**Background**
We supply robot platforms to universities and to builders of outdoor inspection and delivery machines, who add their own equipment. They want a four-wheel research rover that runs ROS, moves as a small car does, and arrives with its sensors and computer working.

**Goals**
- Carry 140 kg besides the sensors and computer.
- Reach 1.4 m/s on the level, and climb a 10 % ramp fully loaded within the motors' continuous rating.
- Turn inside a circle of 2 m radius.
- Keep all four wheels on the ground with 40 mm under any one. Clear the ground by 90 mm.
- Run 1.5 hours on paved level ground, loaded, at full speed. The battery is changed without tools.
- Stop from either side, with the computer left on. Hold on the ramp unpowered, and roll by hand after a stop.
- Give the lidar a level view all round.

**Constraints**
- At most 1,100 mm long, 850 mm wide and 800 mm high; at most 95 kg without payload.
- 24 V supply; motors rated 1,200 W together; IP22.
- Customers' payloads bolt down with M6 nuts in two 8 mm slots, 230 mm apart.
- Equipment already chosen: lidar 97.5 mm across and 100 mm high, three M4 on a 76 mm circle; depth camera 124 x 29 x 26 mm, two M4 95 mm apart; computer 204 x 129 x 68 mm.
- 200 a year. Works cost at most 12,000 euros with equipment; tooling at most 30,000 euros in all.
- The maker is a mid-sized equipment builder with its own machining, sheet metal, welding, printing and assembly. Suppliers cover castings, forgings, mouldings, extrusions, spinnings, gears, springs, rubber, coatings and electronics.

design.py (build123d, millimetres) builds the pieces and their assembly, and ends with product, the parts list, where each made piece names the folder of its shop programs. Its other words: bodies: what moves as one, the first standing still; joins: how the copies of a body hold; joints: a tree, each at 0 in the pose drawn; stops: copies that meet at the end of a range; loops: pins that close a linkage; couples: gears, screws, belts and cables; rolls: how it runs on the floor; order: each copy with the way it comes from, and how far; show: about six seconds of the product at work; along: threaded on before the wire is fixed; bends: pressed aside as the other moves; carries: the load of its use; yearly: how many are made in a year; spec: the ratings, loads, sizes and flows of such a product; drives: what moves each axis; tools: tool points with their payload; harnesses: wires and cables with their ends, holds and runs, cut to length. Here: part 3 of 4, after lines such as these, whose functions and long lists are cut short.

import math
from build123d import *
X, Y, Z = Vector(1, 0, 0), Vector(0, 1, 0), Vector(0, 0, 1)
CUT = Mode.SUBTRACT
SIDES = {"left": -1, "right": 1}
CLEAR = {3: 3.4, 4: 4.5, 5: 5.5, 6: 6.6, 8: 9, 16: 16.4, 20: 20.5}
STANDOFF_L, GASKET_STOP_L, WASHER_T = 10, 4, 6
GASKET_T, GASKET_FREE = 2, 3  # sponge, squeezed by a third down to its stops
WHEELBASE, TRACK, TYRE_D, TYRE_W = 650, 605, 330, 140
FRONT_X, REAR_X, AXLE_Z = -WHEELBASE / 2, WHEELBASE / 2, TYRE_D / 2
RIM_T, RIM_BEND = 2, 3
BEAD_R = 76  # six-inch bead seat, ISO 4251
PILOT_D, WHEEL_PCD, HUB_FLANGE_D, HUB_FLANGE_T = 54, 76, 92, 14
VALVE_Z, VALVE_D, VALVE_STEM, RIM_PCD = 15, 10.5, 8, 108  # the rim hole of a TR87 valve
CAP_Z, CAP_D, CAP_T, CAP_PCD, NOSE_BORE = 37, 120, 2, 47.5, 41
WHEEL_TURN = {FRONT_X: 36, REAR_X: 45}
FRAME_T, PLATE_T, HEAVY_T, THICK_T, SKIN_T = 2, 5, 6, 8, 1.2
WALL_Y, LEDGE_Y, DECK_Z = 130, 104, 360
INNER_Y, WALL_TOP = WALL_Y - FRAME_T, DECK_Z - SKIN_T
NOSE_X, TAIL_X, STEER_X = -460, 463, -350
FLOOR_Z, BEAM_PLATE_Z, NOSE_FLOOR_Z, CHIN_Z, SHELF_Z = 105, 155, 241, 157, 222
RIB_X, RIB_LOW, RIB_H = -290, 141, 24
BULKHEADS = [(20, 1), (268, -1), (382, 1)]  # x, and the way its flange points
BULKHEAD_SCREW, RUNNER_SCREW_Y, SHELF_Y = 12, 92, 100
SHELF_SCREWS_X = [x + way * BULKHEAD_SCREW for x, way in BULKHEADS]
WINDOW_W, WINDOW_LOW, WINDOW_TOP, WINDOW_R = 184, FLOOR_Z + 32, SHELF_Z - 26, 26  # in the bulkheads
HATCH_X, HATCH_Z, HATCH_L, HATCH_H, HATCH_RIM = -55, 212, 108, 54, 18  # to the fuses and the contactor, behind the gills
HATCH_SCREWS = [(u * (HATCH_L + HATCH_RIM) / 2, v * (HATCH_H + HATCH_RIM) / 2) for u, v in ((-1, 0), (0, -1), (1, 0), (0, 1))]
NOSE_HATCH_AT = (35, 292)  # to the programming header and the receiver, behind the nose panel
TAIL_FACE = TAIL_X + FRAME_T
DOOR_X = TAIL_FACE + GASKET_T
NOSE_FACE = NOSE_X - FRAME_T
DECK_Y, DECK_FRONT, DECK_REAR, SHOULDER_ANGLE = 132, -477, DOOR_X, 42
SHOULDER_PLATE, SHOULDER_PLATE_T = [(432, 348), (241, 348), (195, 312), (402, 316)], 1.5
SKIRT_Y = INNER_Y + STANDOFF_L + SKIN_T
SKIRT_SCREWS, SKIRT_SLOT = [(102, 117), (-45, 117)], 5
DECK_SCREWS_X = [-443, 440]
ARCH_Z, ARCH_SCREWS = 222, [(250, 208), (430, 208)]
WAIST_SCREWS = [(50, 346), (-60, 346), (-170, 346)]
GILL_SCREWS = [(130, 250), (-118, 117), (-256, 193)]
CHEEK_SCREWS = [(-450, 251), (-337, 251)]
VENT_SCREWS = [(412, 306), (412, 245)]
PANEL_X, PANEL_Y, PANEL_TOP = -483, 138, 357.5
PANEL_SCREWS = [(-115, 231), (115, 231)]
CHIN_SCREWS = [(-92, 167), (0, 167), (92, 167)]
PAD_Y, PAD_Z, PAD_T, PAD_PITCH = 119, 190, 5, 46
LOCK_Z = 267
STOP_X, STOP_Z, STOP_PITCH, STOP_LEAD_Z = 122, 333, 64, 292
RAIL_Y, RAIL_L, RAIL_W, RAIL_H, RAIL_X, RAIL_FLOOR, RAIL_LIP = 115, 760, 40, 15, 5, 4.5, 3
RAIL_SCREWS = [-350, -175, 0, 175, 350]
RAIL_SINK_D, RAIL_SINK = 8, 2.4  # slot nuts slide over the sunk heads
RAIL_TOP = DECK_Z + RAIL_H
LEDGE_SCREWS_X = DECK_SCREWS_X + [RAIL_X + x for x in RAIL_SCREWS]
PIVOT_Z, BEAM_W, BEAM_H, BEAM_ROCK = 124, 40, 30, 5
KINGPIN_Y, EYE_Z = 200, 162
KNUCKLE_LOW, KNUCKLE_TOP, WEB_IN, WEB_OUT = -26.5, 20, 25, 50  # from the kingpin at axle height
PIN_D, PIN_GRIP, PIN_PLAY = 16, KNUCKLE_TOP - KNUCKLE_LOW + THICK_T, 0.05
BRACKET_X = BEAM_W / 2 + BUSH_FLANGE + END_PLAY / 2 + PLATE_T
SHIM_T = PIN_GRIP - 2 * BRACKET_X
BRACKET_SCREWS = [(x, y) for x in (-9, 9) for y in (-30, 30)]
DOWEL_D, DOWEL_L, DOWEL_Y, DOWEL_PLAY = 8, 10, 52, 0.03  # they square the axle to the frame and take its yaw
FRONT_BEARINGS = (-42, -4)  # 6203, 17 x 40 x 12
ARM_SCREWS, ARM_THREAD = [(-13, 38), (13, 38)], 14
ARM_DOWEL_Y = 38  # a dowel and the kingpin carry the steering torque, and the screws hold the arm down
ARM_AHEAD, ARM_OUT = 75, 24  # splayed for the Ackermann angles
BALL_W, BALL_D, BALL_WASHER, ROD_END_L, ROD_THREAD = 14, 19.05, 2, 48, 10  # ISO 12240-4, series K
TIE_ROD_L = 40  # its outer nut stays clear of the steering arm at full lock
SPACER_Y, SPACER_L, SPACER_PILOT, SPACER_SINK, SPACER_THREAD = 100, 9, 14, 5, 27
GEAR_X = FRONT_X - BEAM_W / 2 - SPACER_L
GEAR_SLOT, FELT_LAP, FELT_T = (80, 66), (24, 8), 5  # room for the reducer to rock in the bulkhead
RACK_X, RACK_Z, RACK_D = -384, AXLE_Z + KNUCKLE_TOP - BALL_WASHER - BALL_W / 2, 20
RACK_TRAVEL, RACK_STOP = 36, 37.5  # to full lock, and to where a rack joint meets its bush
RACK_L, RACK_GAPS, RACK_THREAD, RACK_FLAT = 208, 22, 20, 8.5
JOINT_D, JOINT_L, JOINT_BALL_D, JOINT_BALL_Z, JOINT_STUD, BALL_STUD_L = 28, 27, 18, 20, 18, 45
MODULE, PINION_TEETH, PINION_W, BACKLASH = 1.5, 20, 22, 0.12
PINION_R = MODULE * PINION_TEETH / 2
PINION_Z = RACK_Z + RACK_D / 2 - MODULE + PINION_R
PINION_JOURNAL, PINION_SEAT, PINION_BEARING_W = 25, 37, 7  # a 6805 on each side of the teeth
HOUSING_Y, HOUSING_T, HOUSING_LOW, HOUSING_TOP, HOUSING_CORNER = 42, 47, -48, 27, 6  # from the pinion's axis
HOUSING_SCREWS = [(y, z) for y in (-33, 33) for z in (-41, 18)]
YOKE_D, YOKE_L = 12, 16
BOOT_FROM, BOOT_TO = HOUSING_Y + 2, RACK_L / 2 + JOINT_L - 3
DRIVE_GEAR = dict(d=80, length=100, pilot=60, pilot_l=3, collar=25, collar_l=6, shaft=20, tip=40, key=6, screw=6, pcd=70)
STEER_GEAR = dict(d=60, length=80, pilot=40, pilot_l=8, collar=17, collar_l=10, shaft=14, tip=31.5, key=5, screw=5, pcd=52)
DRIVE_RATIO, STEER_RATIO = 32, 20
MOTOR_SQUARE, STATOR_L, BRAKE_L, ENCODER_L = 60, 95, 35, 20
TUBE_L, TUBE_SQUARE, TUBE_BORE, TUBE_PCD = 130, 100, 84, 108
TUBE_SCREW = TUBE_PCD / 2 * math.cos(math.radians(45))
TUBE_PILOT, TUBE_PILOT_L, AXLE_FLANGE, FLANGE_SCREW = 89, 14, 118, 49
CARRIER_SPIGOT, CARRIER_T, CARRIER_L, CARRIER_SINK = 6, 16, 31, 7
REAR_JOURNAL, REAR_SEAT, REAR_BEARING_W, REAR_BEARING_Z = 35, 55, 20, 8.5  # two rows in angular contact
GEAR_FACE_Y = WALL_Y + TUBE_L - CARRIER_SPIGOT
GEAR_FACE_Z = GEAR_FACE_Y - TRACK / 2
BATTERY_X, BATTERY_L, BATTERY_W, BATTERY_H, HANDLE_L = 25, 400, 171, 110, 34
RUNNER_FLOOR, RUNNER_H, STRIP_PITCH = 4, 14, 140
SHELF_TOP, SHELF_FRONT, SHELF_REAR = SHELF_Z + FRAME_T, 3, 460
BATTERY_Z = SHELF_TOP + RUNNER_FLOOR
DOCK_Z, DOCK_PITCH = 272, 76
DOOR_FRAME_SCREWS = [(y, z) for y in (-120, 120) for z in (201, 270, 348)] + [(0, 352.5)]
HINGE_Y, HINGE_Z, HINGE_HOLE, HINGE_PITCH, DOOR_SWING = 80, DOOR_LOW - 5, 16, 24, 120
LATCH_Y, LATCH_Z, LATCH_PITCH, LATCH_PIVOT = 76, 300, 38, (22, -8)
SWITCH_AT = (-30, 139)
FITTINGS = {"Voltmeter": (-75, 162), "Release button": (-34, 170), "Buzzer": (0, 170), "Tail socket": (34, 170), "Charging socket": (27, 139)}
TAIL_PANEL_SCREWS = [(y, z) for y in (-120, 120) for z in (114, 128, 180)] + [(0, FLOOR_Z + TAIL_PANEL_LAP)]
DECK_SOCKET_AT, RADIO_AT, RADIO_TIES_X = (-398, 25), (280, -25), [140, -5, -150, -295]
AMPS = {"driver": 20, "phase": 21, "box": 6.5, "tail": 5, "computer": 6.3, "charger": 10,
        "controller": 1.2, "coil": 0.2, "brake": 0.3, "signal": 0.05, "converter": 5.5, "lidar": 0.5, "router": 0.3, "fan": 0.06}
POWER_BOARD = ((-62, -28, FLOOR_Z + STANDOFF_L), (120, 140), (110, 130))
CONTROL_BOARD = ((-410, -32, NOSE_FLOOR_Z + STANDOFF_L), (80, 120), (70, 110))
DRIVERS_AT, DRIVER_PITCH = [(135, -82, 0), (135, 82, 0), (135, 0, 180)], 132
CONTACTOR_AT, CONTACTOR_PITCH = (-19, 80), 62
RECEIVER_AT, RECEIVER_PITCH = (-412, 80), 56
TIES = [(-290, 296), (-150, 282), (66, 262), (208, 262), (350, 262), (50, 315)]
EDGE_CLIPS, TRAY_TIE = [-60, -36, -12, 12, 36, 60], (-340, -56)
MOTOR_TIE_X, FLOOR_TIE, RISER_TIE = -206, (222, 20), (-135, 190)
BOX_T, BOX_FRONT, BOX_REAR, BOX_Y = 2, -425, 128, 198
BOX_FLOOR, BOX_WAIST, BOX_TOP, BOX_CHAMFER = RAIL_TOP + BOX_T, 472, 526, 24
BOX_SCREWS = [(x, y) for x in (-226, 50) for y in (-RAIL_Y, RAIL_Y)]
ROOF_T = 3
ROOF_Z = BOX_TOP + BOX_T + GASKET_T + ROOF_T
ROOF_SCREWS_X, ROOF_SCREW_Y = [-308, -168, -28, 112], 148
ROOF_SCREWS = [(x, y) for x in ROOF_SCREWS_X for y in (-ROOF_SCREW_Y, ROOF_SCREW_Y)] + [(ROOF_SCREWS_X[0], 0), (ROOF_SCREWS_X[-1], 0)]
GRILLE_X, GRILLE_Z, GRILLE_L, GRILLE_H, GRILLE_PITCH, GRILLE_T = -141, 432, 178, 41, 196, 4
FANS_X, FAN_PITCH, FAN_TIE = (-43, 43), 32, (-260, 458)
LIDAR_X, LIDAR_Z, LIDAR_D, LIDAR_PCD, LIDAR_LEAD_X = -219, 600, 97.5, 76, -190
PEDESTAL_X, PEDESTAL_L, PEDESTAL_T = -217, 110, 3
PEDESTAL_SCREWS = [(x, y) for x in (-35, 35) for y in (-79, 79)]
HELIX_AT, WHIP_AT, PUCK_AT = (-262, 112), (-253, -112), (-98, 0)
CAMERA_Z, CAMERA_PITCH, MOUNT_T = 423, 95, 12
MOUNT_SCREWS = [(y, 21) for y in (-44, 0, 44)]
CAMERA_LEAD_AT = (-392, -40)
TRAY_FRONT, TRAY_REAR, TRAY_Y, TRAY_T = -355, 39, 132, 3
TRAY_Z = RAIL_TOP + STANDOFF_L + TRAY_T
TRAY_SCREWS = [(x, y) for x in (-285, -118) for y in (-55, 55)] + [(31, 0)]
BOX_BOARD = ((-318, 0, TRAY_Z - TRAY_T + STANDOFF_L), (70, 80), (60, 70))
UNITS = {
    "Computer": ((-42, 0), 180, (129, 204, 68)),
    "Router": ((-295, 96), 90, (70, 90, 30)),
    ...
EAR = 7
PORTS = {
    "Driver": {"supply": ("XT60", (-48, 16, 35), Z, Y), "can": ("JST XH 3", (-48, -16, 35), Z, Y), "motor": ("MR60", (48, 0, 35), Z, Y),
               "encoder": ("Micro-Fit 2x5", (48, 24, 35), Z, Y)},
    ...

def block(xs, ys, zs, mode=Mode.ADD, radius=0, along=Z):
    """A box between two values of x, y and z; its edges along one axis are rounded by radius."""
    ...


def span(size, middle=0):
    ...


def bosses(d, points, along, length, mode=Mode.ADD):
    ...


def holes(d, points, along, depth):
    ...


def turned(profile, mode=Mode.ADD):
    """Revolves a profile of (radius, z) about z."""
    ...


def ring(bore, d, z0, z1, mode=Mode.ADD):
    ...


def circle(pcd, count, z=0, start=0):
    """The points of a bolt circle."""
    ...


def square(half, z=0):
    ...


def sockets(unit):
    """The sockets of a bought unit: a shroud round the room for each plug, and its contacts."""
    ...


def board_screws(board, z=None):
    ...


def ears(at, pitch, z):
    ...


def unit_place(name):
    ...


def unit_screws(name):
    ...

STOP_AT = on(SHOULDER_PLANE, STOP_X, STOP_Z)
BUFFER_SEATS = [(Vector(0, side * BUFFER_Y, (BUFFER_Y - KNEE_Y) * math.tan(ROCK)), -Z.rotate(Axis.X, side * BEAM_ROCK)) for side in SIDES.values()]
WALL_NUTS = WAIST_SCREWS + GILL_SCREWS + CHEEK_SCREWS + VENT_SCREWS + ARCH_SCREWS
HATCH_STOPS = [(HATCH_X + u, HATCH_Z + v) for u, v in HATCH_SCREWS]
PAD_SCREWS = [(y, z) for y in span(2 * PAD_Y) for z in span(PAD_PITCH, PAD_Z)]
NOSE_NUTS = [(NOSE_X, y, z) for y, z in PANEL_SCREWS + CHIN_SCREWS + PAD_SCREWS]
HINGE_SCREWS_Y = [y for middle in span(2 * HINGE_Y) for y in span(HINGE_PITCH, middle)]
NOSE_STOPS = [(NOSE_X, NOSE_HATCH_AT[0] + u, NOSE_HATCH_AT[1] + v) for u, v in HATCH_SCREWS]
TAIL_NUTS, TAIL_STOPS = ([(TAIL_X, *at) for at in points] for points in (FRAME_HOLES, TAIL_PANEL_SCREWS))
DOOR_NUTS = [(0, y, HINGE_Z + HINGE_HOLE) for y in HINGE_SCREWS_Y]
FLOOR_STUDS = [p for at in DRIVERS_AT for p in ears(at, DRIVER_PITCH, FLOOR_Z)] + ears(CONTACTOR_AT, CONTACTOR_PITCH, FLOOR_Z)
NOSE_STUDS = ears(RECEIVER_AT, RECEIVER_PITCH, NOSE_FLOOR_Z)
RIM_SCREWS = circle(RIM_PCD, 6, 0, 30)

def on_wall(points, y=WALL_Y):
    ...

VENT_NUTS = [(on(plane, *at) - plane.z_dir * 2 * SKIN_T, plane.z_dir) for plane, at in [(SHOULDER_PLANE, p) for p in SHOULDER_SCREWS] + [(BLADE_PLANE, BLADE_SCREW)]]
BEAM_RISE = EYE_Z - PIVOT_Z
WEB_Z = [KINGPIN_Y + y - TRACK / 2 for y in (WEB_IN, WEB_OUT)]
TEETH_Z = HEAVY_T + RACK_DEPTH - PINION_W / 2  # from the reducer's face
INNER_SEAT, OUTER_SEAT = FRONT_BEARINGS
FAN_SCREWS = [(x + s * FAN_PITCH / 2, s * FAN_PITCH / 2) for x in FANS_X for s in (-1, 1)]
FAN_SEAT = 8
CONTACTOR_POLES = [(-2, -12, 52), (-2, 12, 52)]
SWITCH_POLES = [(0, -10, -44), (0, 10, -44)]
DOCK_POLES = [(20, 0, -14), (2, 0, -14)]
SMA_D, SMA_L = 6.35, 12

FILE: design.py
def make_helix_antenna():
    with BuildPart() as antenna:
        turned([(0, -SMA_L), (SMA_D / 2, -SMA_L), (SMA_D / 2, 0), (10.5, 0), (10.5, 14), (11.5, 16), (11.5, 60), (10, 62), (0, 62)])
    return antenna.part


def make_whip_antenna():
    with BuildPart() as antenna:
        turned([(0, -SMA_L), (SMA_D / 2, -SMA_L), (SMA_D / 2, 0), (5.5, 0), (5.5, 3), (4.5, 3), (4.5, 28), (3.8, 30), (3.8, 46), (0, 46)])
        with Locations((0, 0, 46)):
            Sphere(4.6)
        bosses(7, [(0, 0, 46)], X.rotate(Axis.Y, -22), 42)
    return antenna.part


def make_puck_antenna():
    with BuildPart() as antenna:
        turned([(0, -16), (10, -16), (10, 0), (50, 0), (49, 43), (0, 43)])
        fillet(antenna.edges().sort_by(Axis.Z)[-1], 10)
    return antenna.part


RADIO_STUD_L = 11


def make_radio_antenna():
    with BuildPart() as antenna:
        ring(0, 16, -RADIO_STUD_L, 0)
        ring(0, 33, 0, 7)
        fillet(antenna.edges().sort_by(Axis.Z)[-1], 4)
    return antenna.part


def make_fan():
    with BuildPart() as fan:
        block(span(40), span(40), (0, 10), radius=3)
        ring(18, 37, 0, 10, CUT)
        with PolarLocations(13.7, 7):
            Box(10.6, 1, 9, rotation=(40, 0, 0), align=(Align.CENTER, Align.MIN, Align.MIN))
        holes(CLEAR[3], square(FAN_PITCH / 2), Z, 10)
    return fan.part


def make_unit(name, fins=0):
    """An electronic unit on the tray, with its ears and sockets."""
    length, width, height = UNITS[name][2]
    with BuildPart() as unit:
        block(span(length), span(width), (0, height), radius=3)
        block(span(length - 12), span(width + 4 * EAR - 2), (0, 2), radius=3)
        holes(CLEAR[4], [(0, y, 0) for y in span(width + 2 * EAR)], Z, 2)
        if fins:
            with BuildSketch(Plane.XY.offset(height)):
                with GridLocations(0, (width - 12) / fins, 1, fins):
                    Rectangle(length, 6)
            extrude(amount=-8, mode=CUT)
        sockets(name)
    return unit.part


# Where each copy stands, in the order of assembly

PLACES, BODIES, JOINS, JOINTS, COUPLES, DRIVES, LOOPS, WHEELS = {}, {"frame": []}, [], [], [], [], [], []
HERE = Location()


def seat(at, z, x=None):
    return Location(Plane(origin=at, z_dir=z, x_dir=x))


def way(frame, local=Z):
    return (frame * Pos(local)).position - frame.position


def copy(piece, place=HERE, body="frame", **joined):
    """Adds a copy of piece, joined (weld=, press=, ...) to the copy or copies named."""
    PLACES.setdefault(piece, []).append(place)
    name = f"{piece}-{len(PLACES[piece])}"
    BODIES.setdefault(body, []).append(name)
    JOINS.extend([name, other, how] for how, others in joined.items() for other in ([others] if isinstance(others, str) else others))
    return name


def last(piece):
    return f"{piece}-{len(PLACES[piece])}"


def put(names, source, travel=40, then=()):
    """A step: the way out leads from the place toward source, and then on."""
    return {"put": [names] if isinstance(names, str) else names, **({"path": [source * travel, *then]} if then else {"from": source, "travel": travel})}


def first(name):
    return {"put": [name] if isinstance(name, str) else name}


def group(name, steps, source, travel, then=()):
    return [{"group": name, "steps": steps}, put("@" + name, source, travel, then)]


def fix(piece, points, out, frame=HERE, body="frame", then=(), **joined):
    """A step that puts screws, nuts or washers on the points of frame, their z along out."""
    length = float(piece.rpartition("x")[2]) if "screw" in piece.lower() else 14
    return put([copy(piece, frame * seat(point, out), body, **joined) for point in points], way(frame, out), length + 8, then)


def standoffs(d, points, out, into, length=STANDOFF_L):
    return put([copy(f"Standoff M{d}x{length}", seat(point, out), press=into) for point in points], -out, 20)


def clinch_studs(points, into):
    return put([copy("Clinch stud M4", Pos(point), press=into) for point in points], -Z, 20)


def clinched(name, points, out, frame=HERE, body="frame"):
    """The steps for a sheet piece with M4 nuts pressed into it."""
    return [first(name), fix("Clinch nut M4", points, out, frame, body, press=name)]


def hinge(name, base, moves, frame, axis=Z, **more):
    JOINTS.append({"name": name, "type": "hinge", "on": base, "moves": moves, "at": frame.position, "axis": way(frame, axis), **more})


def wall(side):
    return "Side wall left-1" if side < 0 else "Side wall right-1"


STEER_FRAME = seat((GEAR_X, 0, PINION_Z), -X, -Y)
PIVOT = Pos(FRONT_X, 0, PIVOT_Z)
WALLS = [wall(-1), wall(1)]


def frame_steps():
    """Nuts, studs and standoffs are pressed into the single pieces, which are then MIG welded in a jig."""
    steps = [first(copy("Floor")), standoffs(3, board_screws(POWER_BOARD, FLOOR_Z), Z, "Floor-1"), clinch_studs(FLOOR_STUDS, "Floor-1")]
    for x, turn in BULKHEADS:
        bulkhead = copy("Bulkhead", Location((x, 0, FLOOR_Z + FRAME_T), (0, 0, 90 - 90 * turn)), weld=WALLS + ["Floor-1"])
        steps += group(bulkhead, clinched(bulkhead, [(x + turn * BULKHEAD_SCREW, y, SHELF_Z - FRAME_T) for y in span(2 * RUNNER_SCREW_Y)], -Z), Z, 40)
    for hand, side in SIDES.items():
        name, doubler = copy(f"Side wall {hand}", weld="Floor-1"), seat((REAR_X, side * INNER_Y, AXLE_Z), -side * Y, X)
        steps += group(name, [*clinched(name, on_wall(WALL_NUTS, side * INNER_Y), -side * Y),
                              fix("Clinch nut M4", [(x, side * RAIL_Y, WALL_TOP - FRAME_T) for x in LEDGE_SCREWS_X], -Z, press=name),
                              standoffs(4, on_wall(SKIRT_SCREWS, side * INNER_Y), side * Y, name), standoffs(4, on_wall(HATCH_STOPS, side * INNER_Y), side * Y, name, GASKET_STOP_L),
                              put(copy("Axle doubler", doubler, weld=[name, "Bulkhead-2", "Bulkhead-3"]), -side * Y)], side * Y, 60)
    nose_floor = [first(copy("Nose floor", weld=WALLS + ["Steering bulkhead-1"])), standoffs(3, board_screws(CONTROL_BOARD, NOSE_FLOOR_Z), Z, "Nose floor-1"), clinch_studs(NOSE_STUDS, "Nose floor-1")]
    nose = clinched(copy("Nose plate", weld=WALLS + ["Nose floor-1"]), NOSE_NUTS, X) + [standoffs(4, NOSE_STOPS, -X, "Nose plate-1", GASKET_STOP_L)]
    tail = clinched(copy("Tail plate", weld=WALLS + ["Floor-1"]), TAIL_NUTS, -X) + [standoffs(4, TAIL_STOPS, X, "Tail plate-1", GASKET_STOP_L)]
    steps += [put(copy("Beam rib", Pos(RIB_X, 0, RIB_LOW), weld=WALLS + ["Floor-1"]), -Z),
              put(copy("Beam plate", Pos(FRONT_X, 0, BEAM_PLATE_Z), weld=WALLS + ["Beam rib-1"]), -Z),
              put(copy("Steering bulkhead", seat((STEER_X, 0, BEAM_PLATE_Z), X, Y), weld=WALLS + ["Beam plate-1"]), -Z, 110), *group("nose floor", nose_floor, -X, 120),
              *group("nose plate", nose, -X, 40), *group("tail plate", tail, X, 40)]
    for side in SIDES.values():
        steps += [put(copy("Wall grommet", seat((STOP_X, side * INNER_Y, STOP_LEAD_Z), side * Y), snap=wall(side)), side * Y, 10),
                  put([copy("Tie mount", seat(point, -side * Y, X), glue=wall(side)) for point in on_wall(TIES, side * INNER_Y)], -side * Y, 40, [Z * 130])]
    return steps


def gearmotor(kind, name, gear, frame, output, base, body, ratio):
    """The parts of a servo gearmotor; its rotor follows the joint `name`."""
    back = frame * Pos(0, 0, -gear["length"])
    brake = BRAKE_L if kind == "Drive" else 0
    parts = [copy(f"{kind} reducer case", frame, base), copy(f"{kind} reducer output", output, body), copy(f"{kind} motor stator", back, base), copy(f"{kind} motor rotor", back, f"{name} rotor"),
             copy(f"{kind} motor encoder", back * Pos(0, 0, -STATOR_L - brake), base)]
    if brake:
        parts += [copy("Drive motor brake", back * Pos(0, 0, -STATOR_L))]
    JOINTS.append({**JOINTS[-1], "name": f"{name} rotor", "moves": f"{name} rotor", "at": back.position})
    JOINTS[-1].pop("range", None)
    COUPLES.append({"follows": f"{name} rotor", "drive": name, "ratio": ratio, "between": [parts[3], parts[1]], "unit": True})
    rated = round(1.27 * ratio * 0.9)  # 400 W at 3000 rpm, through two planetary stages
    DRIVES.append({"joint": name, "by": parts[2:4], "rated": rated, "peak": round(2.5 * rated), "speed": 3000 * 6 / ratio, "brake": bool(brake)})
    return parts


def bearing(number, place, outer, inner, **joined):
    """Both rings of a bearing, on their two bodies; the outer one is joined."""
    return [copy(f"Bearing {number} outer ring", place, outer, **joined), copy(f"Bearing {number} inner ring", place, inner)]


STEER_RANGE = round(math.degrees(RACK_TRAVEL / PINION_R))


def steering_steps():
    """The rack is centred by the equal ends that stand out of its bushes, and the pinion is then pressed home."""
    turn, housing = STEER_FRAME * Rot(0, 0, 180 / PINION_TEETH), STEER_FRAME * Pos(0, 0, HEAVY_T)
    feet = [(GEAR_X, y, PIVOT_Z) for y in span(2 * SPACER_Y)]
    hinge("steering", "beam", "pinion", STEER_FRAME, range=[-STEER_RANGE, STEER_RANGE])
    plate = [first(copy("Steering plate", STEER_FRAME, "beam")), put(copy("Gear felt", STEER_FRAME * Pos(0, 0, -FELT_T), "beam", glue="Steering plate-1"), X)]
    steps = [put([copy("Gear spacer", seat(at, X), "beam") for at in feet], -X, 20), *group("steering plate", plate, -X, 20, [-Z * 130]),
             fix("Cap screw M10x40", feet, -X, Pos(-HEAVY_T, 0, 0), "beam"),
             put(gearmotor("Steering", "steering", STEER_GEAR, STEER_FRAME * Rot(0, 0, 90), turn, "beam", "pinion", STEER_RATIO), X, 45, [Z * 200]),
             fix("Countersunk screw M5x16", circle(STEER_GEAR["pcd"], 4, HEAVY_T, 45), Z, STEER_FRAME, "beam")]
    gear = [first(copy("Rack housing", housing, "beam"))]
    far, near = (bearing(6805, STEER_FRAME * Pos(0, 0, TEETH_Z + z), "beam", "pinion", press="Rack housing-1") for z in (PINION_W, -PINION_BEARING_W))
    pinion = [first(copy("Pinion", turn * Pos(0, 0, TEETH_Z), "pinion", press=[far[1], near[1]])), put(near, X)]
    gear += [put(copy("Rack bush", seat((RACK_X, side * HOUSING_Y, RACK_Z), side * Y), "beam", press="Rack housing-1"), side * Y) for side in SIDES.values()]
    gear += [put(far, X, 50), put(copy("Rack", seat((RACK_X, 0, RACK_Z), Y, -X), "rack"), Y, 220), *group("pinion", pinion, X, 50),
             put(copy("Rack yoke", Pos(RACK_X, 0, RACK_Z - RACK_FLAT - YOKE_L - PIN_PLAY), "beam"), -Z)]
    JOINTS.append({"name": "rack", "type": "slide", "on": "beam", "moves": "rack", "at": (RACK_X, 0, RACK_Z), "axis": Y, "range": span(2 * RACK_STOP)})
    COUPLES.append({"follows": "rack", "drive": "steering", "ratio": -math.radians(PINION_R), "between": ["Rack-1", "Pinion-1"]})
    for hand, side in SIDES.items():
        inner, _, along = tie_rod_line(side)
        gear += [put([copy("Rack joint", seat((RACK_X, side * RACK_L / 2, RACK_Z), side * Y, Z), "rack"), copy("Rack joint stud", seat(inner, along, Z), f"{hand} tie rod")], side * Y, 30),
                 put(copy("Rack boot", seat((RACK_X, side * BOOT_FROM, RACK_Z), side * Y, -X), "beam", clamp=f"Rack bush-{len(PLACES['Rack joint'])}"), side * Y, 130)]
    return steps + [*group("steering gear", gear, -X, 27, [-Z * 120]), put(copy("Rack cover", housing * Pos(0, 0, HOUSING_T), "beam"), -X, 5, [-Z * 100]),
                    fix("Cap screw M6x55", [(u, v, HOUSING_T + FRAME_T) for u, v in HOUSING_SCREWS], Z, housing, "beam")]


def pin_steps(frame, body, then=()):
    """A pivot pin along z of frame, with its washer and locknut."""
    return [put(copy("Pivot pin", frame, body), -way(frame), 85), *[put(copy(piece, frame * Pos(0, 0, z), body), way(frame), 26, then) for piece, z in (("Washer M12", PIN_GRIP), ("Locknut M12", PIN_GRIP + WASHER_T))]]


def wheel_frame(x, side):
    return seat((x, side * TRACK / 2, AXLE_Z), side * Y, X) * Rot(0, 0, WHEEL_TURN[x])


def front_axle_steps():
    hinge("beam", "frame", "beam", PIVOT, X, range=[-BEAM_ROCK, BEAM_ROCK], holds_by="load")  # the ground rocks it
    axle = [first(copy("Front beam", PIVOT, "beam"))]
    axle += [fix("Pivot bush", [out * BEAM_W / 2], out, PIVOT, "beam", press="Front beam-1") for out in (X, -X)]
    axle += [fix("Pivot bush", [out * BEAM_H / 2 + (0, y, BEAM_RISE) for y in span(2 * KINGPIN_Y)], out, PIVOT, "beam", press="Front beam-1") for out in (Z, -Z)]
    for hand, side in SIDES.items():
        body, centre, wheel = f"{hand} knuckle", Pos(FRONT_X, side * KINGPIN_Y, AXLE_Z), wheel_frame(FRONT_X, side)
        knuckle = centre * Rot(0, 0, 90 - 90 * side)
        hinge(f"{hand} kingpin", "beam", body, centre, range=sorted((side * 28.5, -side * 35)))  # at the rack's stops
        axle += group(body, [first(copy("Knuckle", knuckle, body)), put(copy("Stub axle", wheel, body, press=last("Knuckle")), -side * Y, 160),
                             put(copy("Axle collar", wheel * Pos(0, 0, WEB_Z[1]), body), side * Y, 90),
                             fix("Dowel", [(0, ARM_DOWEL_Y, KNUCKLE_TOP - DOWEL_L / 2)], Z, knuckle, body, press=last("Knuckle"))], side * Y, 60)
        axle += [put(copy("Steering arm", centre * Pos(0, 0, KNUCKLE_TOP + THICK_T / 2) * Rot(90 - 90 * side, 0, 0), body), Z),
                 *pin_steps(centre * seat((0, 0, KNUCKLE_TOP + THICK_T), -Z, X), body),
                 fix("Cap screw M6x20", [(x, y, KNUCKLE_TOP + THICK_T) for x, y in ARM_SCREWS], Z, knuckle, body)]
    pin = PIVOT * seat(-X * (BRACKET_X + SHIM_T), X, Y)
    return [fix("Dowel", [(FRONT_X, y, BEAM_PLATE_Z + DOWEL_L / 2) for y in span(2 * DOWEL_Y)], -Z, press="Beam plate-1"),
            put(copy("Pivot bracket", PIVOT), -Z), fix("Cap screw M6x12", [(FRONT_X + x, y, BEAM_PLATE_Z - PLATE_T) for x, y in BRACKET_SCREWS], -Z),
            *[fix("Buffer", [at], down, Pos(FRONT_X, 0, BEAM_PLATE_Z)) for at, down in BUFFER_SEATS],
            *group("front axle", axle, -Z, 90), put(copy("Pin washer", pin), -X), *pin_steps(pin, "frame", [-Z * 60])]


def tie_rod_line(side):
    """The middles of its two balls, and the way from the inner to the outer."""
    inner, outer = Vector(RACK_X, side * (RACK_L / 2 + JOINT_BALL_Z), RACK_Z), Vector(FRONT_X - ARM_AHEAD, side * (KINGPIN_Y + ARM_OUT), RACK_Z)
    return inner, outer, (outer - inner).normalized()


def tie_rod_steps(hand, side):
    """The toe is set by turning the ball stud in the rod."""
    (inner, outer, along), body, knuckle = tie_rod_line(side), f"{hand} tie rod", f"{hand} knuckle"
    middle, across = (inner + outer) / 2, along.cross(Z)
    JOINTS.append({"name": body, "type": "ball", "on": "rack", "moves": body, "at": inner, "axis": Z, "range": {"tilt": [-10, 10], "lean": [-10, 10], "turn": sorted((side * 11, -side * 29))}})
    LOOPS.append({"between": [body, knuckle], "at": outer, "axis": Z, "type": "ball"})
    nuts = [put(copy("Thin nut M10", seat(middle + out * TIE_ROD_L / 2, out, across), body), -out, 30, [-Z * 60]) for out in (-along, along)]
    eye = [first([copy("Rod end", seat(outer, Z, -along), body), copy("Rod end ball", Pos(outer), knuckle)]), nuts[1]]
    return [nuts[0], put(copy("Tie rod", seat(middle, along, across), body), along, 25, [-Z * 60]), *group(last("Rod end"), eye, along, 30, [-Z * 60]),
            put(copy("Washer M10", Pos(outer + Z * BALL_W / 2), knuckle), -X, 30),
            fix("Cap screw M10x40", [outer + Z * (BALL_W / 2 + BALL_WASHER + THICK_T)], Z, body=knuckle), fix("Locknut M10", [outer - Z * BALL_W / 2], -Z, body=knuckle)]

def rear_drive_steps(hand, side):
    """Bearing and hub are pressed into the carrier on the bench, each through the ring that it fits."""
    body, face, wheel, out = f"rear {hand} wheel", seat((REAR_X, side * GEAR_FACE_Y, AXLE_Z), side * Y, -X), wheel_frame(REAR_X, side), side * Y
    root, race = face * Pos(0, 0, WALL_Y - GEAR_FACE_Y), face * Pos(0, 0, REAR_BEARING_Z)
    hinge(body, "frame", body, Pos(race.position), Y)
    tube = [first(copy("Axle tube", root)), put(copy("Axle flange", root * Pos(0, 0, THICK_T) * Rot(180, 0, 0)), -out), fix("Countersunk screw M8x25", square(TUBE_SCREW), -Z, root)]
    carrier = copy("Bearing carrier", face)
    rings = bearing("35BD219", race, "frame", body, press=carrier)
    hub = [first(carrier), put(rings, -out), put(copy("Bore circlip", race, snap=carrier), -out, 20),
           put(copy("Rear hub", wheel, body, press=rings[1]), out), put(copy("Shaft circlip", race, body, snap=last("Rear hub")), -out, 20)]
    drive = [first(gearmotor("Drive", body, DRIVE_GEAR, face, wheel * Pos(0, 0, GEAR_FACE_Z), "frame", body, DRIVE_RATIO)),
             *group(f"rear {hand} hub", hub, out, 60), fix("Cap screw M6x35", circle(DRIVE_GEAR["pcd"], 4, CARRIER_L - CARRIER_SINK, 45), Z, face, then=[out * 60])]
    return [*group(f"{hand} axle tube", tube, out, 40), fix("Cap screw M8x20", square(FLANGE_SCREW, THICK_T), Z, root, then=[out * TUBE_L]),
            *group(f"{hand} drive", drive, out, 270), fix("Cap screw M8x25", square(TUBE_SCREW, CARRIER_T), Z, face)]


def wheel_steps(end, hand, side):
    """A split rim is bolted together round its tyre. A front wheel goes on its axle with its hub, a rear one is screwed to the hub in place, and the cap closes it."""
    body, frame, out = f"{end} {hand} wheel", wheel_frame(FRONT_X if end == "front" else REAR_X, side), side * Y
    bolts = fix("Button screw M8x16", circle(WHEEL_PCD, 4, RIM_T, 45), Z, frame, body)
    if end == "front":
        hinge(body, f"{hand} knuckle", body, Pos(frame.position), Y)
        hub = copy("Front hub", frame, body)
        rings = [bearing(6203, frame * Pos(0, 0, z), body, f"{hand} knuckle", press=hub) for z in FRONT_BEARINGS]
        centre = group(f"{hand} hub", [first(hub), put(rings[0], -out), put(copy("Bearing spacer", frame * Pos(0, 0, INNER_SEAT + 12), f"{hand} knuckle"), out, 80), put(rings[1], out, 60)], -out, 120)
        held = [fix("Washer M12", [(0, 0, OUTER_SEAT + 12)], Z, frame, f"{hand} knuckle"), fix("Locknut M12", [(0, 0, OUTER_SEAT + 12 + WASHER_T)], Z, frame, f"{hand} knuckle")]
        centre += [bolts]
    else:
        centre, held = [], [bolts]
    inside = frame * Rot(180, 0, 0)
    halves = [copy("Rim half", place, body) for place in (inside, frame)]
    tyre = copy("Tyre", Pos(frame.position) * seat((0, 0, 0), -Y, X), body, press=halves)
    WHEELS.append([body, tyre])
    valve = copy("Valve", frame * seat((BEAD_R, 0, VALVE_Z), -X, Z), body, press=halves[1])  # it is part of the tube and only passes through the rim
    wheel = [first(halves[0]), put(tyre, out, 150), *group(halves[1], [first(halves[1]), put(valve, way(frame, -X), 20, [out * 70])], out, 90),
             fix("Button screw M6x12", RIM_SCREWS, -Z, frame * Pos(0, 0, -RIM_T), body), fix("Locknut M6", RIM_SCREWS, Z, frame * Pos(0, 0, RIM_T), body), *centre]
    cap = [first(copy("Hub cap", frame * Pos(0, 0, CAP_Z), body)), put(copy("Cap triangle", frame * Pos(0, 0, CAP_Z + CAP_T), body, glue=last("Hub cap")), out)]
    return [*group(body, wheel, out, 120), *held, *group(body + " cap", cap, out, 50), fix("Button screw M3x8", circle(CAP_PCD, 3, CAP_Z + CAP_T), Z, frame, body)]


def panel_steps(piece, frame, thickness):
    """A fitting through a panel, with its nut behind."""
    return [put(copy(piece, frame), way(frame), 30), fix("Panel nut", [(0, 0, -thickness)], -Z, frame)]


def on_tail(at):
    return seat((DOOR_X + FRAME_T, *at), X, Y)


def electrics_steps():
    top, switch = FLOOR_Z + FRAME_T, on_tail(SWITCH_AT)
    steps = [put(copy("Driver", Location((x, y, top), (0, 0, turn))), Z, 60, [Vector(0, -y / 2, 60), Z * 160]) for x, y, turn in DRIVERS_AT]
    steps += [put(copy("Contactor", Pos(*CONTACTOR_AT, top)), Z, 270), put(copy("Receiver", Pos(*RECEIVER_AT, NOSE_FLOOR_Z + FRAME_T)), Z, 130),
              fix("Locknut M4", FLOOR_STUDS + NOSE_STUDS, Z, Pos(0, 0, FRAME_T + 2), then=[Z * 260])]
    steps += [put([copy("Edge clip", seat((BULKHEADS[0][0] + FRAME_T / 2, y, WINDOW_TOP), -Z, X), clamp="Bulkhead-1") for y in EDGE_CLIPS], -Z, 12, [-X * 40, Z * 200])]
    steps += [put(copy("Tie mount", seat((MOTOR_TIE_X, side * MOTOR_SQUARE / 2, PINION_Z + 10), side * Y, Z), "beam", glue="Steering motor stator-1"), side * Y, 20, [Z * 170]) for side in SIDES.values()]
    steps += [put(copy("Tie mount", seat((*FLOOR_TIE, top), Z, Y), glue="Floor-1"), Z, 270),
              put(copy("Tie mount", seat(*on_wall([RISER_TIE], INNER_Y), -Y, Z), glue=wall(1)), -Y, 40, [Z * 200])]
    for name, board in (("Power board", POWER_BOARD), ("Control board", CONTROL_BOARD)):
        steps += [put(copy(name, Pos(board[0])), Z, 260), fix("Button screw M3x8", board_screws(board), Z)]
    panel = [first(copy("Tail panel", Pos(DOOR_X, 0, 0))), *[step for piece, at in FITTINGS.items() for step in panel_steps(piece, on_tail(at), FRAME_T)],
             put([copy("Main switch", switch), copy("Switch key", switch, "switch key")], -X, 50), put(copy("Panel nut", switch), X)]
    hinge("main switch", "frame", "switch key", switch, range=[0, 90], holds_by=["Switch key-1", "Main switch-1"])
    return steps + [put(copy("Tail gasket", Pos(DOOR_X - GASKET_FREE, 0, 0)), X), *group("tail panel", panel, X, 70), fix("Button screw M4x6", [(DOOR_X + FRAME_T, *at) for at in TAIL_PANEL_SCREWS], X)]


def battery_steps():
    dock, door, outside = seat((SHELF_FRONT + FRAME_T, 0, DOCK_Z), X, Y), Pos(DOOR_X, 0, 0), DOOR_X + FRAME_T
    steps = group("shelf", [first(copy("Battery shelf")), put(copy("Battery dock", dock), X), fix("Button screw M4x10", ears((0, 0), DOCK_PITCH, -FRAME_T), -Z, dock)], Z, 150)
    steps += [put([copy(f"Runner {hand}", Pos(0, side * RUNNER_SCREW_Y, SHELF_TOP)) for hand, side in SIDES.items()], Z, 150),
              fix("Button screw M4x20", [(x, y, SHELF_TOP + RUNNER_H) for x in SHELF_SCREWS_X for y in span(2 * RUNNER_SCREW_Y)], Z),
              put(copy("Door frame", Pos(TAIL_FACE, 0, 0)), X), fix("Button screw M4x6", [(DOOR_X, *at) for at in DOOR_FRAME_SCREWS], X),
              put(copy("Door gasket", Pos(TAIL_FACE, 0, 0), glue="Tail plate-1"), X), put(copy("Battery", Pos(BATTERY_X, 0, BATTERY_Z), "battery"), X, 470)]
    unlatched, hinges = {f"{hand} latch": 80 for hand in SIDES}, []
    hinge("door", "frame", "door", Pos(outside + FRAME_T, 0, HINGE_Z), Y, range=[0, DOOR_SWING], after=unlatched, holds_by="hand")
    leaf = [*clinched(copy("Door", door, "door"), DOOR_NUTS, -X, door, "door"), put(copy("Door pad", seat((DOOR_X, 0, BATTERY_Z + 78), X), "door", glue="Door-1"), -X)]
    for hand, side in SIDES.items():
        latch, knuckle = seat((outside, side * LATCH_Y, LATCH_Z), X, Z), seat((outside + FRAME_T, side * HINGE_Y, HINGE_Z), Y, Z)
        parts = [copy("Latch case", latch, "door"), copy("Latch lever", latch, f"{hand} latch")]
        hinge(f"{hand} latch", "door", f"{hand} latch", latch * Pos(LATCH_PIVOT[0], 0, LATCH_PIVOT[1]), Y, range=[0, 80], holds_by=parts[::-1])
        leaf += [put(parts, -X), fix("Button screw M4x8", [(0, y, 0) for y in span(LATCH_PITCH)], Z, latch, "door")]
        hinges += [put([copy("Hinge moving leaf", knuckle, "door"), copy("Hinge fixed leaf", knuckle)], X), fix("Button screw M4x6", [(HINGE_HOLE, 0, z) for z in span(HINGE_PITCH)], Y, knuckle, "door")]
    JOINTS.append({"name": "battery", "type": "slide", "on": "frame", "moves": "battery", "at": (BATTERY_X, 0, BATTERY_Z), "axis": X, "range": [0, 460], "comes_out": True, "after": {**unlatched, "door": DOOR_SWING}})
    return steps + group("door", leaf, -Z, 4.5, [X * 60]) + hinges + [fix("Button screw M4x8", [(outside, y, HINGE_Z - HINGE_HOLE) for y in HINGE_SCREWS_Y], X)]


def hatch_steps(frame):
    return [put(copy("Hatch gasket", frame * Pos(0, 0, GASKET_T - GASKET_FREE)), way(frame), 70), put(copy("Hatch", frame * Pos(0, 0, GASKET_T)), way(frame), 70),
            fix("Button screw M4x6", [(u, v, GASKET_T + SKIN_T) for u, v in HATCH_SCREWS], Z, frame, then=[way(frame) * 60])]


def skin_steps():
    """The gill panels and the nose panel go on after their hatches, and each comes off alone to bare its hatch."""
    steps, lock, nose_hatch = [], seat((PANEL_X - SKIN_T, 0, LOCK_Z), -X, Y), seat((NOSE_FACE, *NOSE_HATCH_AT), -X, Y)
    vent_nuts = {hand: [[Vector(v.X, side * v.Y, v.Z) for v in nut] for nut in VENT_NUTS] for hand, side in SIDES.items()}
    for hand, side in SIDES.items():
        hatch, vent = seat((HATCH_X, side * WALL_Y, HATCH_Z), side * Y, X), copy(f"Tail vent {hand}")
        screws = lambda points: fix("Button screw M4x6", on_wall(points, side * (WALL_Y + SKIN_T)), side * Y)
        panel = lambda piece, points: [put(copy(f"{piece} {hand}"), side * Y, 80), screws(points)]
        steps += [*panel("Cheek", CHEEK_SCREWS), *panel("Waist panel", WAIST_SCREWS),
                  *group(vent, [first(vent), *[fix("Clinch nut M4", [at], -out, press=vent) for at, out in vent_nuts[hand]]], side * Y, 80), screws(VENT_SCREWS),
                  *panel("Blade", ARCH_SCREWS), fix("Button screw M4x8", on_wall(SKIRT_SCREWS, side * SKIRT_Y), side * Y), *hatch_steps(hatch), *panel("Gill panel", GILL_SCREWS)]
    stops = {hand: seat((STOP_X, side * STOP_AT.Y, STOP_Z), Z.rotate(Axis.X, -side * SHOULDER_ANGLE), X) for hand, side in SIDES.items()}
    steps += group("deck", [first(copy("Deck")), *[fix("Clinch nut M4", ears((0, 0), STOP_PITCH, -SKIN_T), -Z, stop, press="Deck-1") for stop in stops.values()],
                             put([copy("Battery strip", Pos(BATTERY_X + BATTERY_L / 2, y, WALL_TOP), glue="Deck-1") for y in span(STRIP_PITCH)], -Z, 90),
                             put([copy("Tie mount", seat((x, RADIO_AT[1], WALL_TOP), -Z, X), glue="Deck-1") for x in RADIO_TIES_X], -Z, 90),
                             put(copy("Radio antenna", Pos(*RADIO_AT, DECK_Z)), Z), fix("Gland nut", [(*RADIO_AT, WALL_TOP)], -Z),
                             *panel_steps("Deck socket", Pos(*DECK_SOCKET_AT, DECK_Z), SKIN_T)], Z, 280)
    steps += [fix("Button screw M4x8", [(x, y, DECK_Z) for x in DECK_SCREWS_X for y in span(2 * RAIL_Y)], Z),
              *[fix("Button screw M4x6", [at + out * 2 * SKIN_T], out) for nuts in vent_nuts.values() for at, out in nuts],
              *hatch_steps(nose_hatch), *group("nose", [first(copy("Nose panel")), put(copy("Chin plate"), -X), *panel_steps("Lock", lock, 2 * SKIN_T)], -X, 40),
              fix("Button screw M4x6", [(NOSE_FACE - SKIN_T, y, z) for y, z in PANEL_SCREWS + CHIN_SCREWS], -X),
              put([copy("Corner pad", seat((NOSE_FACE, y, PAD_Z), -X, Z)) for y in span(2 * PAD_Y)], -X),
              fix("Button screw M4x10", [(NOSE_FACE - PAD_T, y, z) for y, z in PAD_SCREWS], -X)]
    for hand, side in SIDES.items():
        stop, rail = stops[hand], Pos(RAIL_X, side * RAIL_Y, DECK_Z)
        parts = [copy("Stop base", stop), copy("Stop guard", stop), copy("Stop button", stop, f"{hand} stop button")]
        JOINTS.append({"name": f"{hand} stop", "type": "slide", "on": "frame", "moves": f"{hand} stop button", "at": stop.position, "axis": -way(stop), "range": [0, 4], "holds_by": parts[:0:-1]})
        plate = Pos(0, side * DECK_Y, DECK_Z) * Rot(-side * SHOULDER_ANGLE, 0, 0) * Pos(0, 0, SHOULDER_PLATE_T / 2) * Rot(90 - 90 * side, 0, 0)
        steps += [put(copy("Shoulder plate", plate, glue="Deck-1"), way(stop)), put(parts, way(stop)), fix("Button screw M4x8", ears((0, 0), STOP_PITCH, 4), Z, stop),
                  put(copy("Rail", rail), Z), fix("Button screw M4x8", [(x, 0, RAIL_FLOOR - RAIL_SINK) for x in RAIL_SCREWS], Z, rail),
                  *[put(copy("Slot nut", Pos(x, y, RAIL_TOP - RAIL_LIP)), X * math.copysign(1, x), RAIL_L / 2 + 20) for x, y in BOX_SCREWS if y * side > 0],
                  *[put(copy("Rail cap", rail * Rot(0, 0, 90 - 90 * end) * Pos(RAIL_L / 2, 0, 0), snap=last("Rail")), end * X, 25) for end in (-1, 1)]]
    return steps


def box_steps():
    """The shell's corners are TIG welded and ground flush. The deck plug is screwed home in the open, and the box is lowered over it."""
    shell = [first(copy("Box floor")), standoffs(4, [(x, y, RAIL_TOP) for x, y in TRAY_SCREWS], Z, "Box floor-1"), standoffs(4, [(ROOF_SCREWS_X[-1], 0, BOX_TOP)], Z, "Box floor-1", GASKET_STOP_L)]
    for hand, side in SIDES.items():
        flank = copy(f"Box side {hand}", weld="Box floor-1")
        shell += group(flank, [first(flank), standoffs(4, [(x, side * ROOF_SCREW_Y, BOX_TOP) for x in ROOF_SCREWS_X], Z, flank, GASKET_STOP_L)], side * Y, 80)
    front = copy("Box front", weld=["Box floor-1", "Box side left-1", "Box side right-1"])
    shell += [*group(front, [first(front), standoffs(4, [(ROOF_SCREWS_X[0], 0, BOX_TOP)], Z, front, GASKET_STOP_L),
                             fix("Clinch nut M3", [(BOX_FRONT, y, CAMERA_Z + z) for y, z in MOUNT_SCREWS], X, press=front)], -X, 140),
              put([copy("Grommet", Pos(*at, RAIL_TOP), snap="Box floor-1") for at in (DECK_SOCKET_AT, CAMERA_LEAD_AT)], -Z, 10),
              put(copy("Tie mount", seat((FAN_TIE[0], BOX_Y, FAN_TIE[1]), -Y, X), glue="Box side right-1"), -Y, 80, [Z * 100])]
    for hand, side in SIDES.items():
        grille = seat((GRILLE_X, side * BOX_Y, GRILLE_Z), side * Y, X)
        vent = [first(copy("Grille", grille))]
        if side > 0:
            vent += [put([copy("Fan", grille * Pos(x, 0, -FAN_SEAT - 10)) for x in FANS_X], -Y), fix("Tapping screw 2.9x16", [(x, y, -FAN_SEAT - 10) for x, y in FAN_SCREWS], -Z, grille)]
        shell += [*group(f"{hand} vent", vent, -side * Y, 70),
                  fix("Button screw M3x12", ears((0, 0), GRILLE_PITCH, BOX_T), Z, grille), fix("Locknut M3", ears((0, 0), GRILLE_PITCH, -GRILLE_T), -Z, grille, then=[-side * Y * 70, Z * 120])]
    mount = seat((BOX_FRONT - BOX_T, 0, CAMERA_Z), -X, -Y)
    eye = mount * Pos(0, 0, MOUNT_T)
    camera = [first(copy("Camera mount", mount)), put([copy("Camera", eye), copy("Camera glass", eye)], -X), fix("Button screw M4x8", ears((0, 0), CAMERA_PITCH, -4), -Z, eye)]
    tray = [*clinched(copy("Equipment tray", Pos(0, 0, TRAY_Z)), [(p.X, p.Y, TRAY_Z - TRAY_T) for name in UNITS for p in unit_screws(name)], -Z),
            standoffs(3, board_screws(BOX_BOARD, TRAY_Z - TRAY_T), Z, "Equipment tray-1"),
            put([copy(name, unit_place(name)) for name in UNITS] + [copy("Box board", Pos(BOX_BOARD[0])), copy("Tie mount", Pos(*TRAY_TIE, TRAY_Z), glue="Equipment tray-1")], Z),
            fix("Button screw M4x8", [p for name in UNITS for p in unit_screws(name)], Z), fix("Button screw M3x8", board_screws(BOX_BOARD), Z)]
    lidar, pedestal, under = Pos(LIDAR_X, 0, LIDAR_Z), Pos(PEDESTAL_X, 0, ROOF_Z), ROOF_Z - ROOF_T
    mast = [first([copy(f"Lidar {part}", lidar) for part in ("base", "window", "cap")]), put(copy("Pedestal", pedestal), -Z), fix("Button screw M4x10", circle(LIDAR_PCD, 3, -PEDESTAL_T, 60), -Z, lidar)]
    roof = [first(copy("Roof", Pos(0, 0, ROOF_Z))), fix("Clinch nut M4", [(x, y, -ROOF_T) for x, y in PEDESTAL_SCREWS], -Z, pedestal, press="Roof-1"),
            put([copy(name, Pos(*at, ROOF_Z)) for name, at in (("Gland", (LIDAR_LEAD_X, 0)), ("Helix antenna", HELIX_AT), ("Whip antenna", WHIP_AT))], Z),
            fix("Gland nut", [(LIDAR_LEAD_X, 0, under)], -Z), fix("Antenna nut", [(*HELIX_AT, under), (*WHIP_AT, under)], -Z), *panel_steps("Puck antenna", Pos(*PUCK_AT, ROOF_Z), ROOF_T),
            *group("lidar", mast, Z, 60), fix("Button screw M4x10", [(x, y, PEDESTAL_T) for x, y in PEDESTAL_SCREWS], Z, pedestal)]
    return [put(copy("Deck plug", Pos(*DECK_SOCKET_AT, DECK_Z)), Z), *group("box", shell, Z, 60), fix("Button screw M6x12", [(x, y, BOX_FLOOR) for x, y in BOX_SCREWS], Z, then=[Z * 160]),
            *group("camera", camera, -X, 40), fix("Button screw M3x10", [(u, v, MOUNT_T - 6) for u, v in MOUNT_SCREWS], Z, mount),
            *group("tray", tray, Z, 45, [X * 59, Z * 120]), fix("Button screw M4x10", [(x, y, TRAY_Z) for x, y in TRAY_SCREWS], Z, then=[Z * 150]),
            put(copy("Roof gasket", Pos(0, 0, under + GASKET_FREE - GASKET_T)), Z), *group("roof", roof, Z, 60), fix("Cap screw M4x12", [(x, y, ROOF_Z) for x, y in ROOF_SCREWS], Z)]


ORDER = frame_steps() + front_axle_steps() + steering_steps()
for hand, side in SIDES.items():
    ORDER += tie_rod_steps(hand, side) + rear_drive_steps(hand, side)
ORDER += electrics_steps() + battery_steps() + skin_steps()
ORDER += [step for end in ("front", "rear") for hand, side in SIDES.items() for step in wheel_steps(end, hand, side)] + box_steps()


# Wiring
# BAT, 24 V 73 A: battery (BMS, 80 A fuse) - dock - main switch - power board, AWG6 with bolted lugs. The charging socket goes to the pack's own charging pins, fused at 15 A.
# DRIVE, 24 V 60 A: BAT through the contactor; a 25 A fuse and AWG12 to each of three drivers (25 A, 60 A peak), each with its motor's three phases and screened encoder cable.
#   A diode returns braking current to BAT while the contactor is open. LINK precharges the rail before the contactor closes, and shows the controller a welded contact.
# +24V, 3 A breaker: voltmeter and control board, which makes 5 V for receiver and buzzer, and 3.3 V. The receiver's antenna stands on the deck.
# RUN: +24V through both stop buttons in series. It feeds the contactor's coil, the precharge, the drivers' safe-torque-off inputs and the brake output, so a stop drops them all by wire.
# BRAKE+: both power-off brakes, from RUN through the controller's switch, or from +24V through the release button.
# DECK and TAIL, 24 V, 10 A (high-current contacts) and 5 A breakers, which reset themselves: the round sockets, with the user's CAN bus. The drivers have a CAN bus of their own.
# In the box, DECK is fused again for lidar, router, fans and the 19 V converter of the computer, whose USB feeds camera, GNSS, inertial unit and CAN adapter.

HARNESSES = []
XT, FIT = (2, 1), (1, 2)  # the plus and the minus pin


def place_of(name):
    piece, _, number = name.rpartition("-")
    return PLACES[piece][int(number) - 1]


def port(name, key, **more):
    piece, place = name.rpartition("-")[0], place_of(name)
    plug, at, out, row = PORTS.get(piece, PORTS.get(piece.split()[-1]))[key]
    return {"on": name, "by": plug, "at": (place * Pos(at)).position, "out": way(place, out), "row": way(place, row), **more}


def terminal(name, by, at, out, **more):
    return {"on": name, "by": by, "at": (place_of(name) * Pos(at)).position, "out": out, **more}


def header(board, ref, **more):
    return {"board": f"{board} board-1", "ref": ref, **more}


def lug(ref, out):
    return header("Power", ref, by="ring M5", out=out)


def tie(number, bundle, piece="Tie mount"):
    name = f"{piece}-{number}"
    return {"tie": name, "at": (place_of(name) * Pos(0, 0, 5.5 + bundle / 2)).position, "along": way(place_of(name), X)}


def fork(*at, along=X):
    return {"at": at, "along": along}


def twin(net, a, a_pins, b, b_pins, size, amps, back="GND"):
    return [[name, f"{a}.{p}", f"{b}.{q}", f"{size} {colour}", amps] for name, p, q, colour in zip((net, back), a_pins, b_pins, ("red", "black"))]


def can(bus, a, a_pins, b, b_pins):
    return {"kind": "2x0.25 twisted pair cable", "d": 3.4, "from": a, "to": b, "cores": [[f"{bus}_{line}", str(p), str(q), colour, AMPS["signal"]] for line, p, q, colour in zip("HL", a_pins, b_pins, ("yellow", "blue"))]}


def screened(nets, size, d, amps):
    return {"kind": f"{len(nets)}x{size} screened cable", "d": d, "from": "a", "to": "b",
            "cores": [[net, str(k + 1), str(k + 1), colour, amps] for k, (net, colour) in enumerate(zip(nets, ("red", "black", "green", "white", "blue", "orange", "brown", "grey", "violet")))]}


def harness(name, after, ends, holds, runs, wires=(), cables=()):
    HARNESSES.append({"name": name, "after": after, "ends": ends, "holds": holds, "runs": runs, "wires": list(wires), "cables": list(cables)})


def lead(name, after, a, b, via, wires=(), cable=None):
    """A harness of one run from a to b; via has its lengths, points and holds."""
    holds = {f"hold{k}": step for k, step in enumerate(via) if isinstance(step, dict)}
    harness(name, after, {"a": a, "b": b}, holds, [["a", *[f"hold{k}" if isinstance(step, dict) else step for k, step in enumerate(via)], "b"]], wires, [cable] if cable else [])


def ready(kind, d, amps=0.1):
    return {"kind": kind, "d": d, "from": "a", "to": "b", "amps": amps}


WIRED, HEAVY = "@tail panel", "AWG6 silicone"
DRIVE_AMPS = len(DRIVERS_AT) * AMPS["driver"]
ALL_AMPS = DRIVE_AMPS + AMPS["box"] + AMPS["tail"] + AMPS["controller"]
DOCK_PLUS, DOCK_MINUS = (terminal("Battery dock-1", "ring M5", pole, out, row=-X, after="@shelf") for pole, out in zip(DOCK_POLES, (Y, -Z)))
CONTACTOR_OUT, CONTACTOR_IN = (terminal("Contactor-1", "ring M5", pole, -X, row=Z) for pole in CONTACTOR_POLES)

harness("Battery lead", WIRED,
        {"dock": DOCK_PLUS, "board": lug("J1", Y), **{name: terminal("Main switch-1", "ring M5", pole, Y, row=-X) for name, pole in zip(("in", "out"), SWITCH_POLES)}},
        {"riser": tie(16, 7.2), "fork": fork(-20, 112, 255), "t1": tie(9, 14.4), "t2": tie(10, 14.4), "t3": tie(11, 14.4), "tail": fork(416, 96, 176, along=(0, -1, -1))},
        [["dock", 125, (-50, 80, 268), "fork"], ["board", 128, (-118, 100, 135), "riser", 160, (-112, 114, 246), "fork"], ["fork", 89, "t1", 145, "t2", 145, "t3", 140, (408, 115, 232), "tail"], ["tail", 138, "in"], ["tail", 132, "out"]],
        [["PACK", "dock.1", "in.1", HEAVY + " red", ALL_AMPS], ["BAT", "out.1", "board.1", HEAVY + " red", ALL_AMPS]])
lead("Battery return", WIRED, lug("J11", Vector(1, -1, 0).normalized()), DOCK_MINUS, [192, (-50, -8, 180)], [["GND", "a.1", "b.1", HEAVY + " black", ALL_AMPS]])
lead("Contactor feed", WIRED, lug("J2", Y), CONTACTOR_IN, [99, (-74, 80, 140)], [["BAT", "a.1", "b.1", HEAVY + " red", DRIVE_AMPS]])
lead("Contactor lead", WIRED, lug("J10", Y), CONTACTOR_OUT, [77, (-57, 63, 142)], [["DRIVE", "a.1", "b.1", HEAVY + " orange", DRIVE_AMPS]])

ENCODER = {"Drive": (("A+", "A-", "B+", "B-", "HALL_U", "HALL_V", "HALL_W"), 4.8), "Steering": (("CLOCK+", "CLOCK-", "DATA+", "DATA-"), 4.2)}


def motor_leads(name, driver, outlet, kind, number, supply, phases, encoder):
    driver, (signals, d) = f"Driver-{driver}", ENCODER[kind]
    lead(f"{name} supply", WIRED, header("Power", f"J{outlet + 2}", keyed="any of the three fits"), port(driver, "supply"), supply, twin(f"DRIVE{outlet}", "a", XT, "b", XT, "AWG12 silicone", AMPS["driver"]))
    lead(f"{name} phases", WIRED, port(driver, "motor"), port(f"{kind} motor stator-{number}", "motor"), phases,
         [[phase, f"a.{pin}", f"b.{pin}", f"AWG14 silicone {colour}", AMPS["phase"]] for pin, phase, colour in ((1, "U", "yellow"), (2, "V", "green"), (3, "W", "blue"))])
    lead(f"{name} encoder", WIRED, port(driver, "encoder"), port(f"{kind} motor encoder-{number}", "encoder", keyed="by length"), encoder,
         cable=screened(("ENC_5V", "ENC_0V", *signals), 0.08, d, AMPS["signal"]))


motor_leads("Left drive", 1, 3, "Drive", 1, [76, tie(1, 9.2, "Edge clip"), 86], [105, (215, -82, 174)], [130, (220, -40, 180)])
motor_leads("Right drive", 2, 1, "Drive", 2, [76, tie(5, 9.2, "Edge clip"), 112], [105, (215, 82, 174)], [185, (195, 88, 195), (230, 35, 185)])
motor_leads("Steering", 3, 2, "Steering", 1, [71, tie(3, 9.2, "Edge clip"), 183, (120, -13, 190)],
            [86, tie(4, 7.6, "Edge clip"), 256, (-140, 36, 180), tie(14, 7.6), 115, (-201, 20, 277)],
            [92, tie(2, 4.2, "Edge clip"), 252, (-150, -36, 180), tie(13, 4.2), 135, (-192, -18, 271)])

harness("Left loom", WIRED,
        {"control": header("Control", "J1"), "deck_can": header("Control", "J6", keyed="either fits"), "tail_can": header("Control", "J7", keyed="either fits"),
         "deck_out": header("Power", "J6", keyed="either fits"), "tail_out": header("Power", "J7", keyed="either fits"), "control_out": header("Power", "J8"), "meter_out": header("Power", "J9"),
         "deck": port("Deck socket-1", "back", amps=13), "tail": port("Tail socket-1", "back"), "meter": port("Voltmeter-1", "supply"),
         "panel": header("Control", "J10"), "buzzer": port("Buzzer-1", "supply"), "release": port("Release button-1", "contact"),
         "charger": port("Charging socket-1", "back"), "dock": port("Battery dock-1", "charge", after="@shelf")},
        {"nose": fork(-335, -85, 298, along=(1, -1, 0)), "t1": tie(1, 8), "t2": tie(2, 8), "middle": fork(-50, -114, 262), "drop": fork(-45, -95, 195, along=Z),
         "t3": tie(3, 9), "t4": tie(4, 9), "t5": tie(5, 9), "rear": fork(402, -100, 198, along=(0, 1, -1))},
        [["control", 60, "nose"], ["deck_can", 110, "nose"], ["tail_can", 125, "nose"], ["deck", 165, (-385, 20, 305), "nose"], ["panel", 160, (-412, 0, 292), "nose"],
         {"via": ["nose", 60, "t1", 145, "t2", 107, "middle", 120, "t3", 145, "t4", 145, "t5", 105, (396, -115, 240), "rear"], "cover": "braid"}, {"via": ["middle", 75, "drop"], "cover": "braid"},
         ["drop", 80, "deck_out"], ["drop", 75, "tail_out"], ["drop", 75, "control_out"], ["drop", 100, "meter_out"], ["middle", 130, (-48, -50, 272), "dock"],
         ["rear", 175, (402, 10, 182), "tail"], ["rear", 178, (408, -30, 178), (428, 17, 164), "charger"], ["rear", 75, "meter"], ["rear", 105, "release"], ["rear", 135, "buzzer"]],
        twin("+24V", "control_out", (1, 3), "control", (1, 3), "AWG22", AMPS["controller"]) + [["LINK", "control_out.2", "control.2", "AWG22 orange", AMPS["coil"]]]
        + twin("+24V", "meter_out", FIT, "meter", FIT, "AWG22", AMPS["signal"])
        + twin("DECK", "deck_out", XT, "deck", FIT, "AWG16 silicone", AMPS["box"]) + twin("TAIL", "tail_out", XT, "tail", FIT, "AWG16 silicone", AMPS["tail"])
        + twin("CHARGE+", "charger", XT, "dock", XT, "AWG16 silicone", AMPS["charger"], "CHARGE-")
        + twin("+5V", "panel", (1, 2), "buzzer", FIT, "AWG26", AMPS["signal"], "BUZZER") + twin("+24V", "panel", (3, 4), "release", FIT, "AWG22", 2 * AMPS["brake"], "RELEASE"),
        [can("USER", f"{socket}_can", FIT, socket, (3, 4)) for socket in ("deck", "tail")])
harness("Right loom", WIRED,
        {"loop": header("Control", "J2"), **{f"bus{k}": header("Control", f"J{k + 2}", keyed="either fits" if k < 3 else "yellow band") for k in (1, 2, 3)}, **{f"driver{k}": port(f"Driver-{k}", "can") for k in (1, 2, 3)},
         "coil": port("Contactor-1", "coil"), "left": port("Stop guard-1", "loop"), "right": port("Stop guard-2", "loop"),
         **{f"brake{k}": port(f"Drive motor brake-{k}", "brake", keyed="either fits") for k in (1, 2)}},
        {"nose": fork(-340, 0, 280, along=Y), "t1": tie(7, 11), "t2": tie(8, 11), "middle": fork(-85, 112, 282), "drop": fork(-15, 66, 194, along=(1, -0.3, -0.4)), "bay": tie(6, 10, "Edge clip"),
         "floor": tie(15, 4), "stop1": tie(6, 3), "stop2": tie(12, 3)},
        [["loop", 90, "nose"], ["bus1", 75, "nose"], ["bus2", 62, "nose"], ["bus3", 54, "nose"],
         {"via": ["nose", 150, (-335, 90, 295), "t1", 145, "t2", 67, "middle", 132, (-45, 85, 225), "drop", 38, "bay"], "cover": "braid"},
         ["drop", 42, "coil"], ["bay", 230, (62, 0, 206), (72, -70, 200), "driver1"], ["bay", 92, "driver2"], ["bay", 193, (140, 28, 182), "driver3"],
         {"via": ["bay", 260, (80, 42, 160), (190, 41, 146), (220, 44, 118), "floor"], "cover": "braid"}, ["floor", 125, (232, -30, 140), "brake1"], ["floor", 130, (226, -6, 128), (238, 26, 154), "brake2"],
         ["middle", 325, (-50, 60, 320), (-30, -80, 320), "stop1", 145, (110, -106, 292), (STOP_X, -INNER_Y, STOP_LEAD_Z), "left"], ["middle", 145, "stop2", 145, (110, 106, 292), (STOP_X, INNER_Y, STOP_LEAD_Z), "right"]],
        twin("+24V", "loop", (1, 2), "left", FIT, "AWG22", AMPS["controller"], "STOP") + twin("STOP", "loop", (3, 4), "right", FIT, "AWG22", AMPS["controller"], "RUN")
        + twin("RUN", "loop", (5, 6), "coil", FIT, "AWG22", AMPS["coil"], "COIL-") + [["RUN", f"bus{k}.3", f"driver{k}.3", "AWG24 red", AMPS["signal"]] for k in (1, 2, 3)]
        + [wire for k in (1, 2) for wire in twin("BRAKE+", f"bus{k}", (4, 5), f"brake{k}", FIT, "AWG24", AMPS["brake"])],
        [can("DRIVE", f"bus{k}", FIT, f"driver{k}", FIT) for k in (1, 2, 3)])
lead("Receiver lead", WIRED, header("Control", "J8"), port("Receiver-1", "bus"), [85, (-404, 47, 285)],
     [["SBUS", "a.1", "b.1", "AWG26 white", 0.01]] + twin("+5V", "a", (2, 3), "b", (2, 3), "AWG26", AMPS["signal"]))

BOXED, USB, PATCH, COAX = "@tray", ready("black USB cable", 3.6, 0.7), ready("Cat6 slim patch cable", 4), ready("coax RG316", 2.5)
lead("Radio coax", "@deck", terminal("Radio antenna-1", "lead", (-8, 0, 2 - RADIO_STUD_L), -X), port("Receiver-1", "antenna"),
     [134, tie(17, 2.5), 147, tie(18, 2.5), 147, tie(19, 2.5), 147, tie(20, 2.5), 215, (-345, 10, 340), (-385, 78, 322)], cable=COAX)
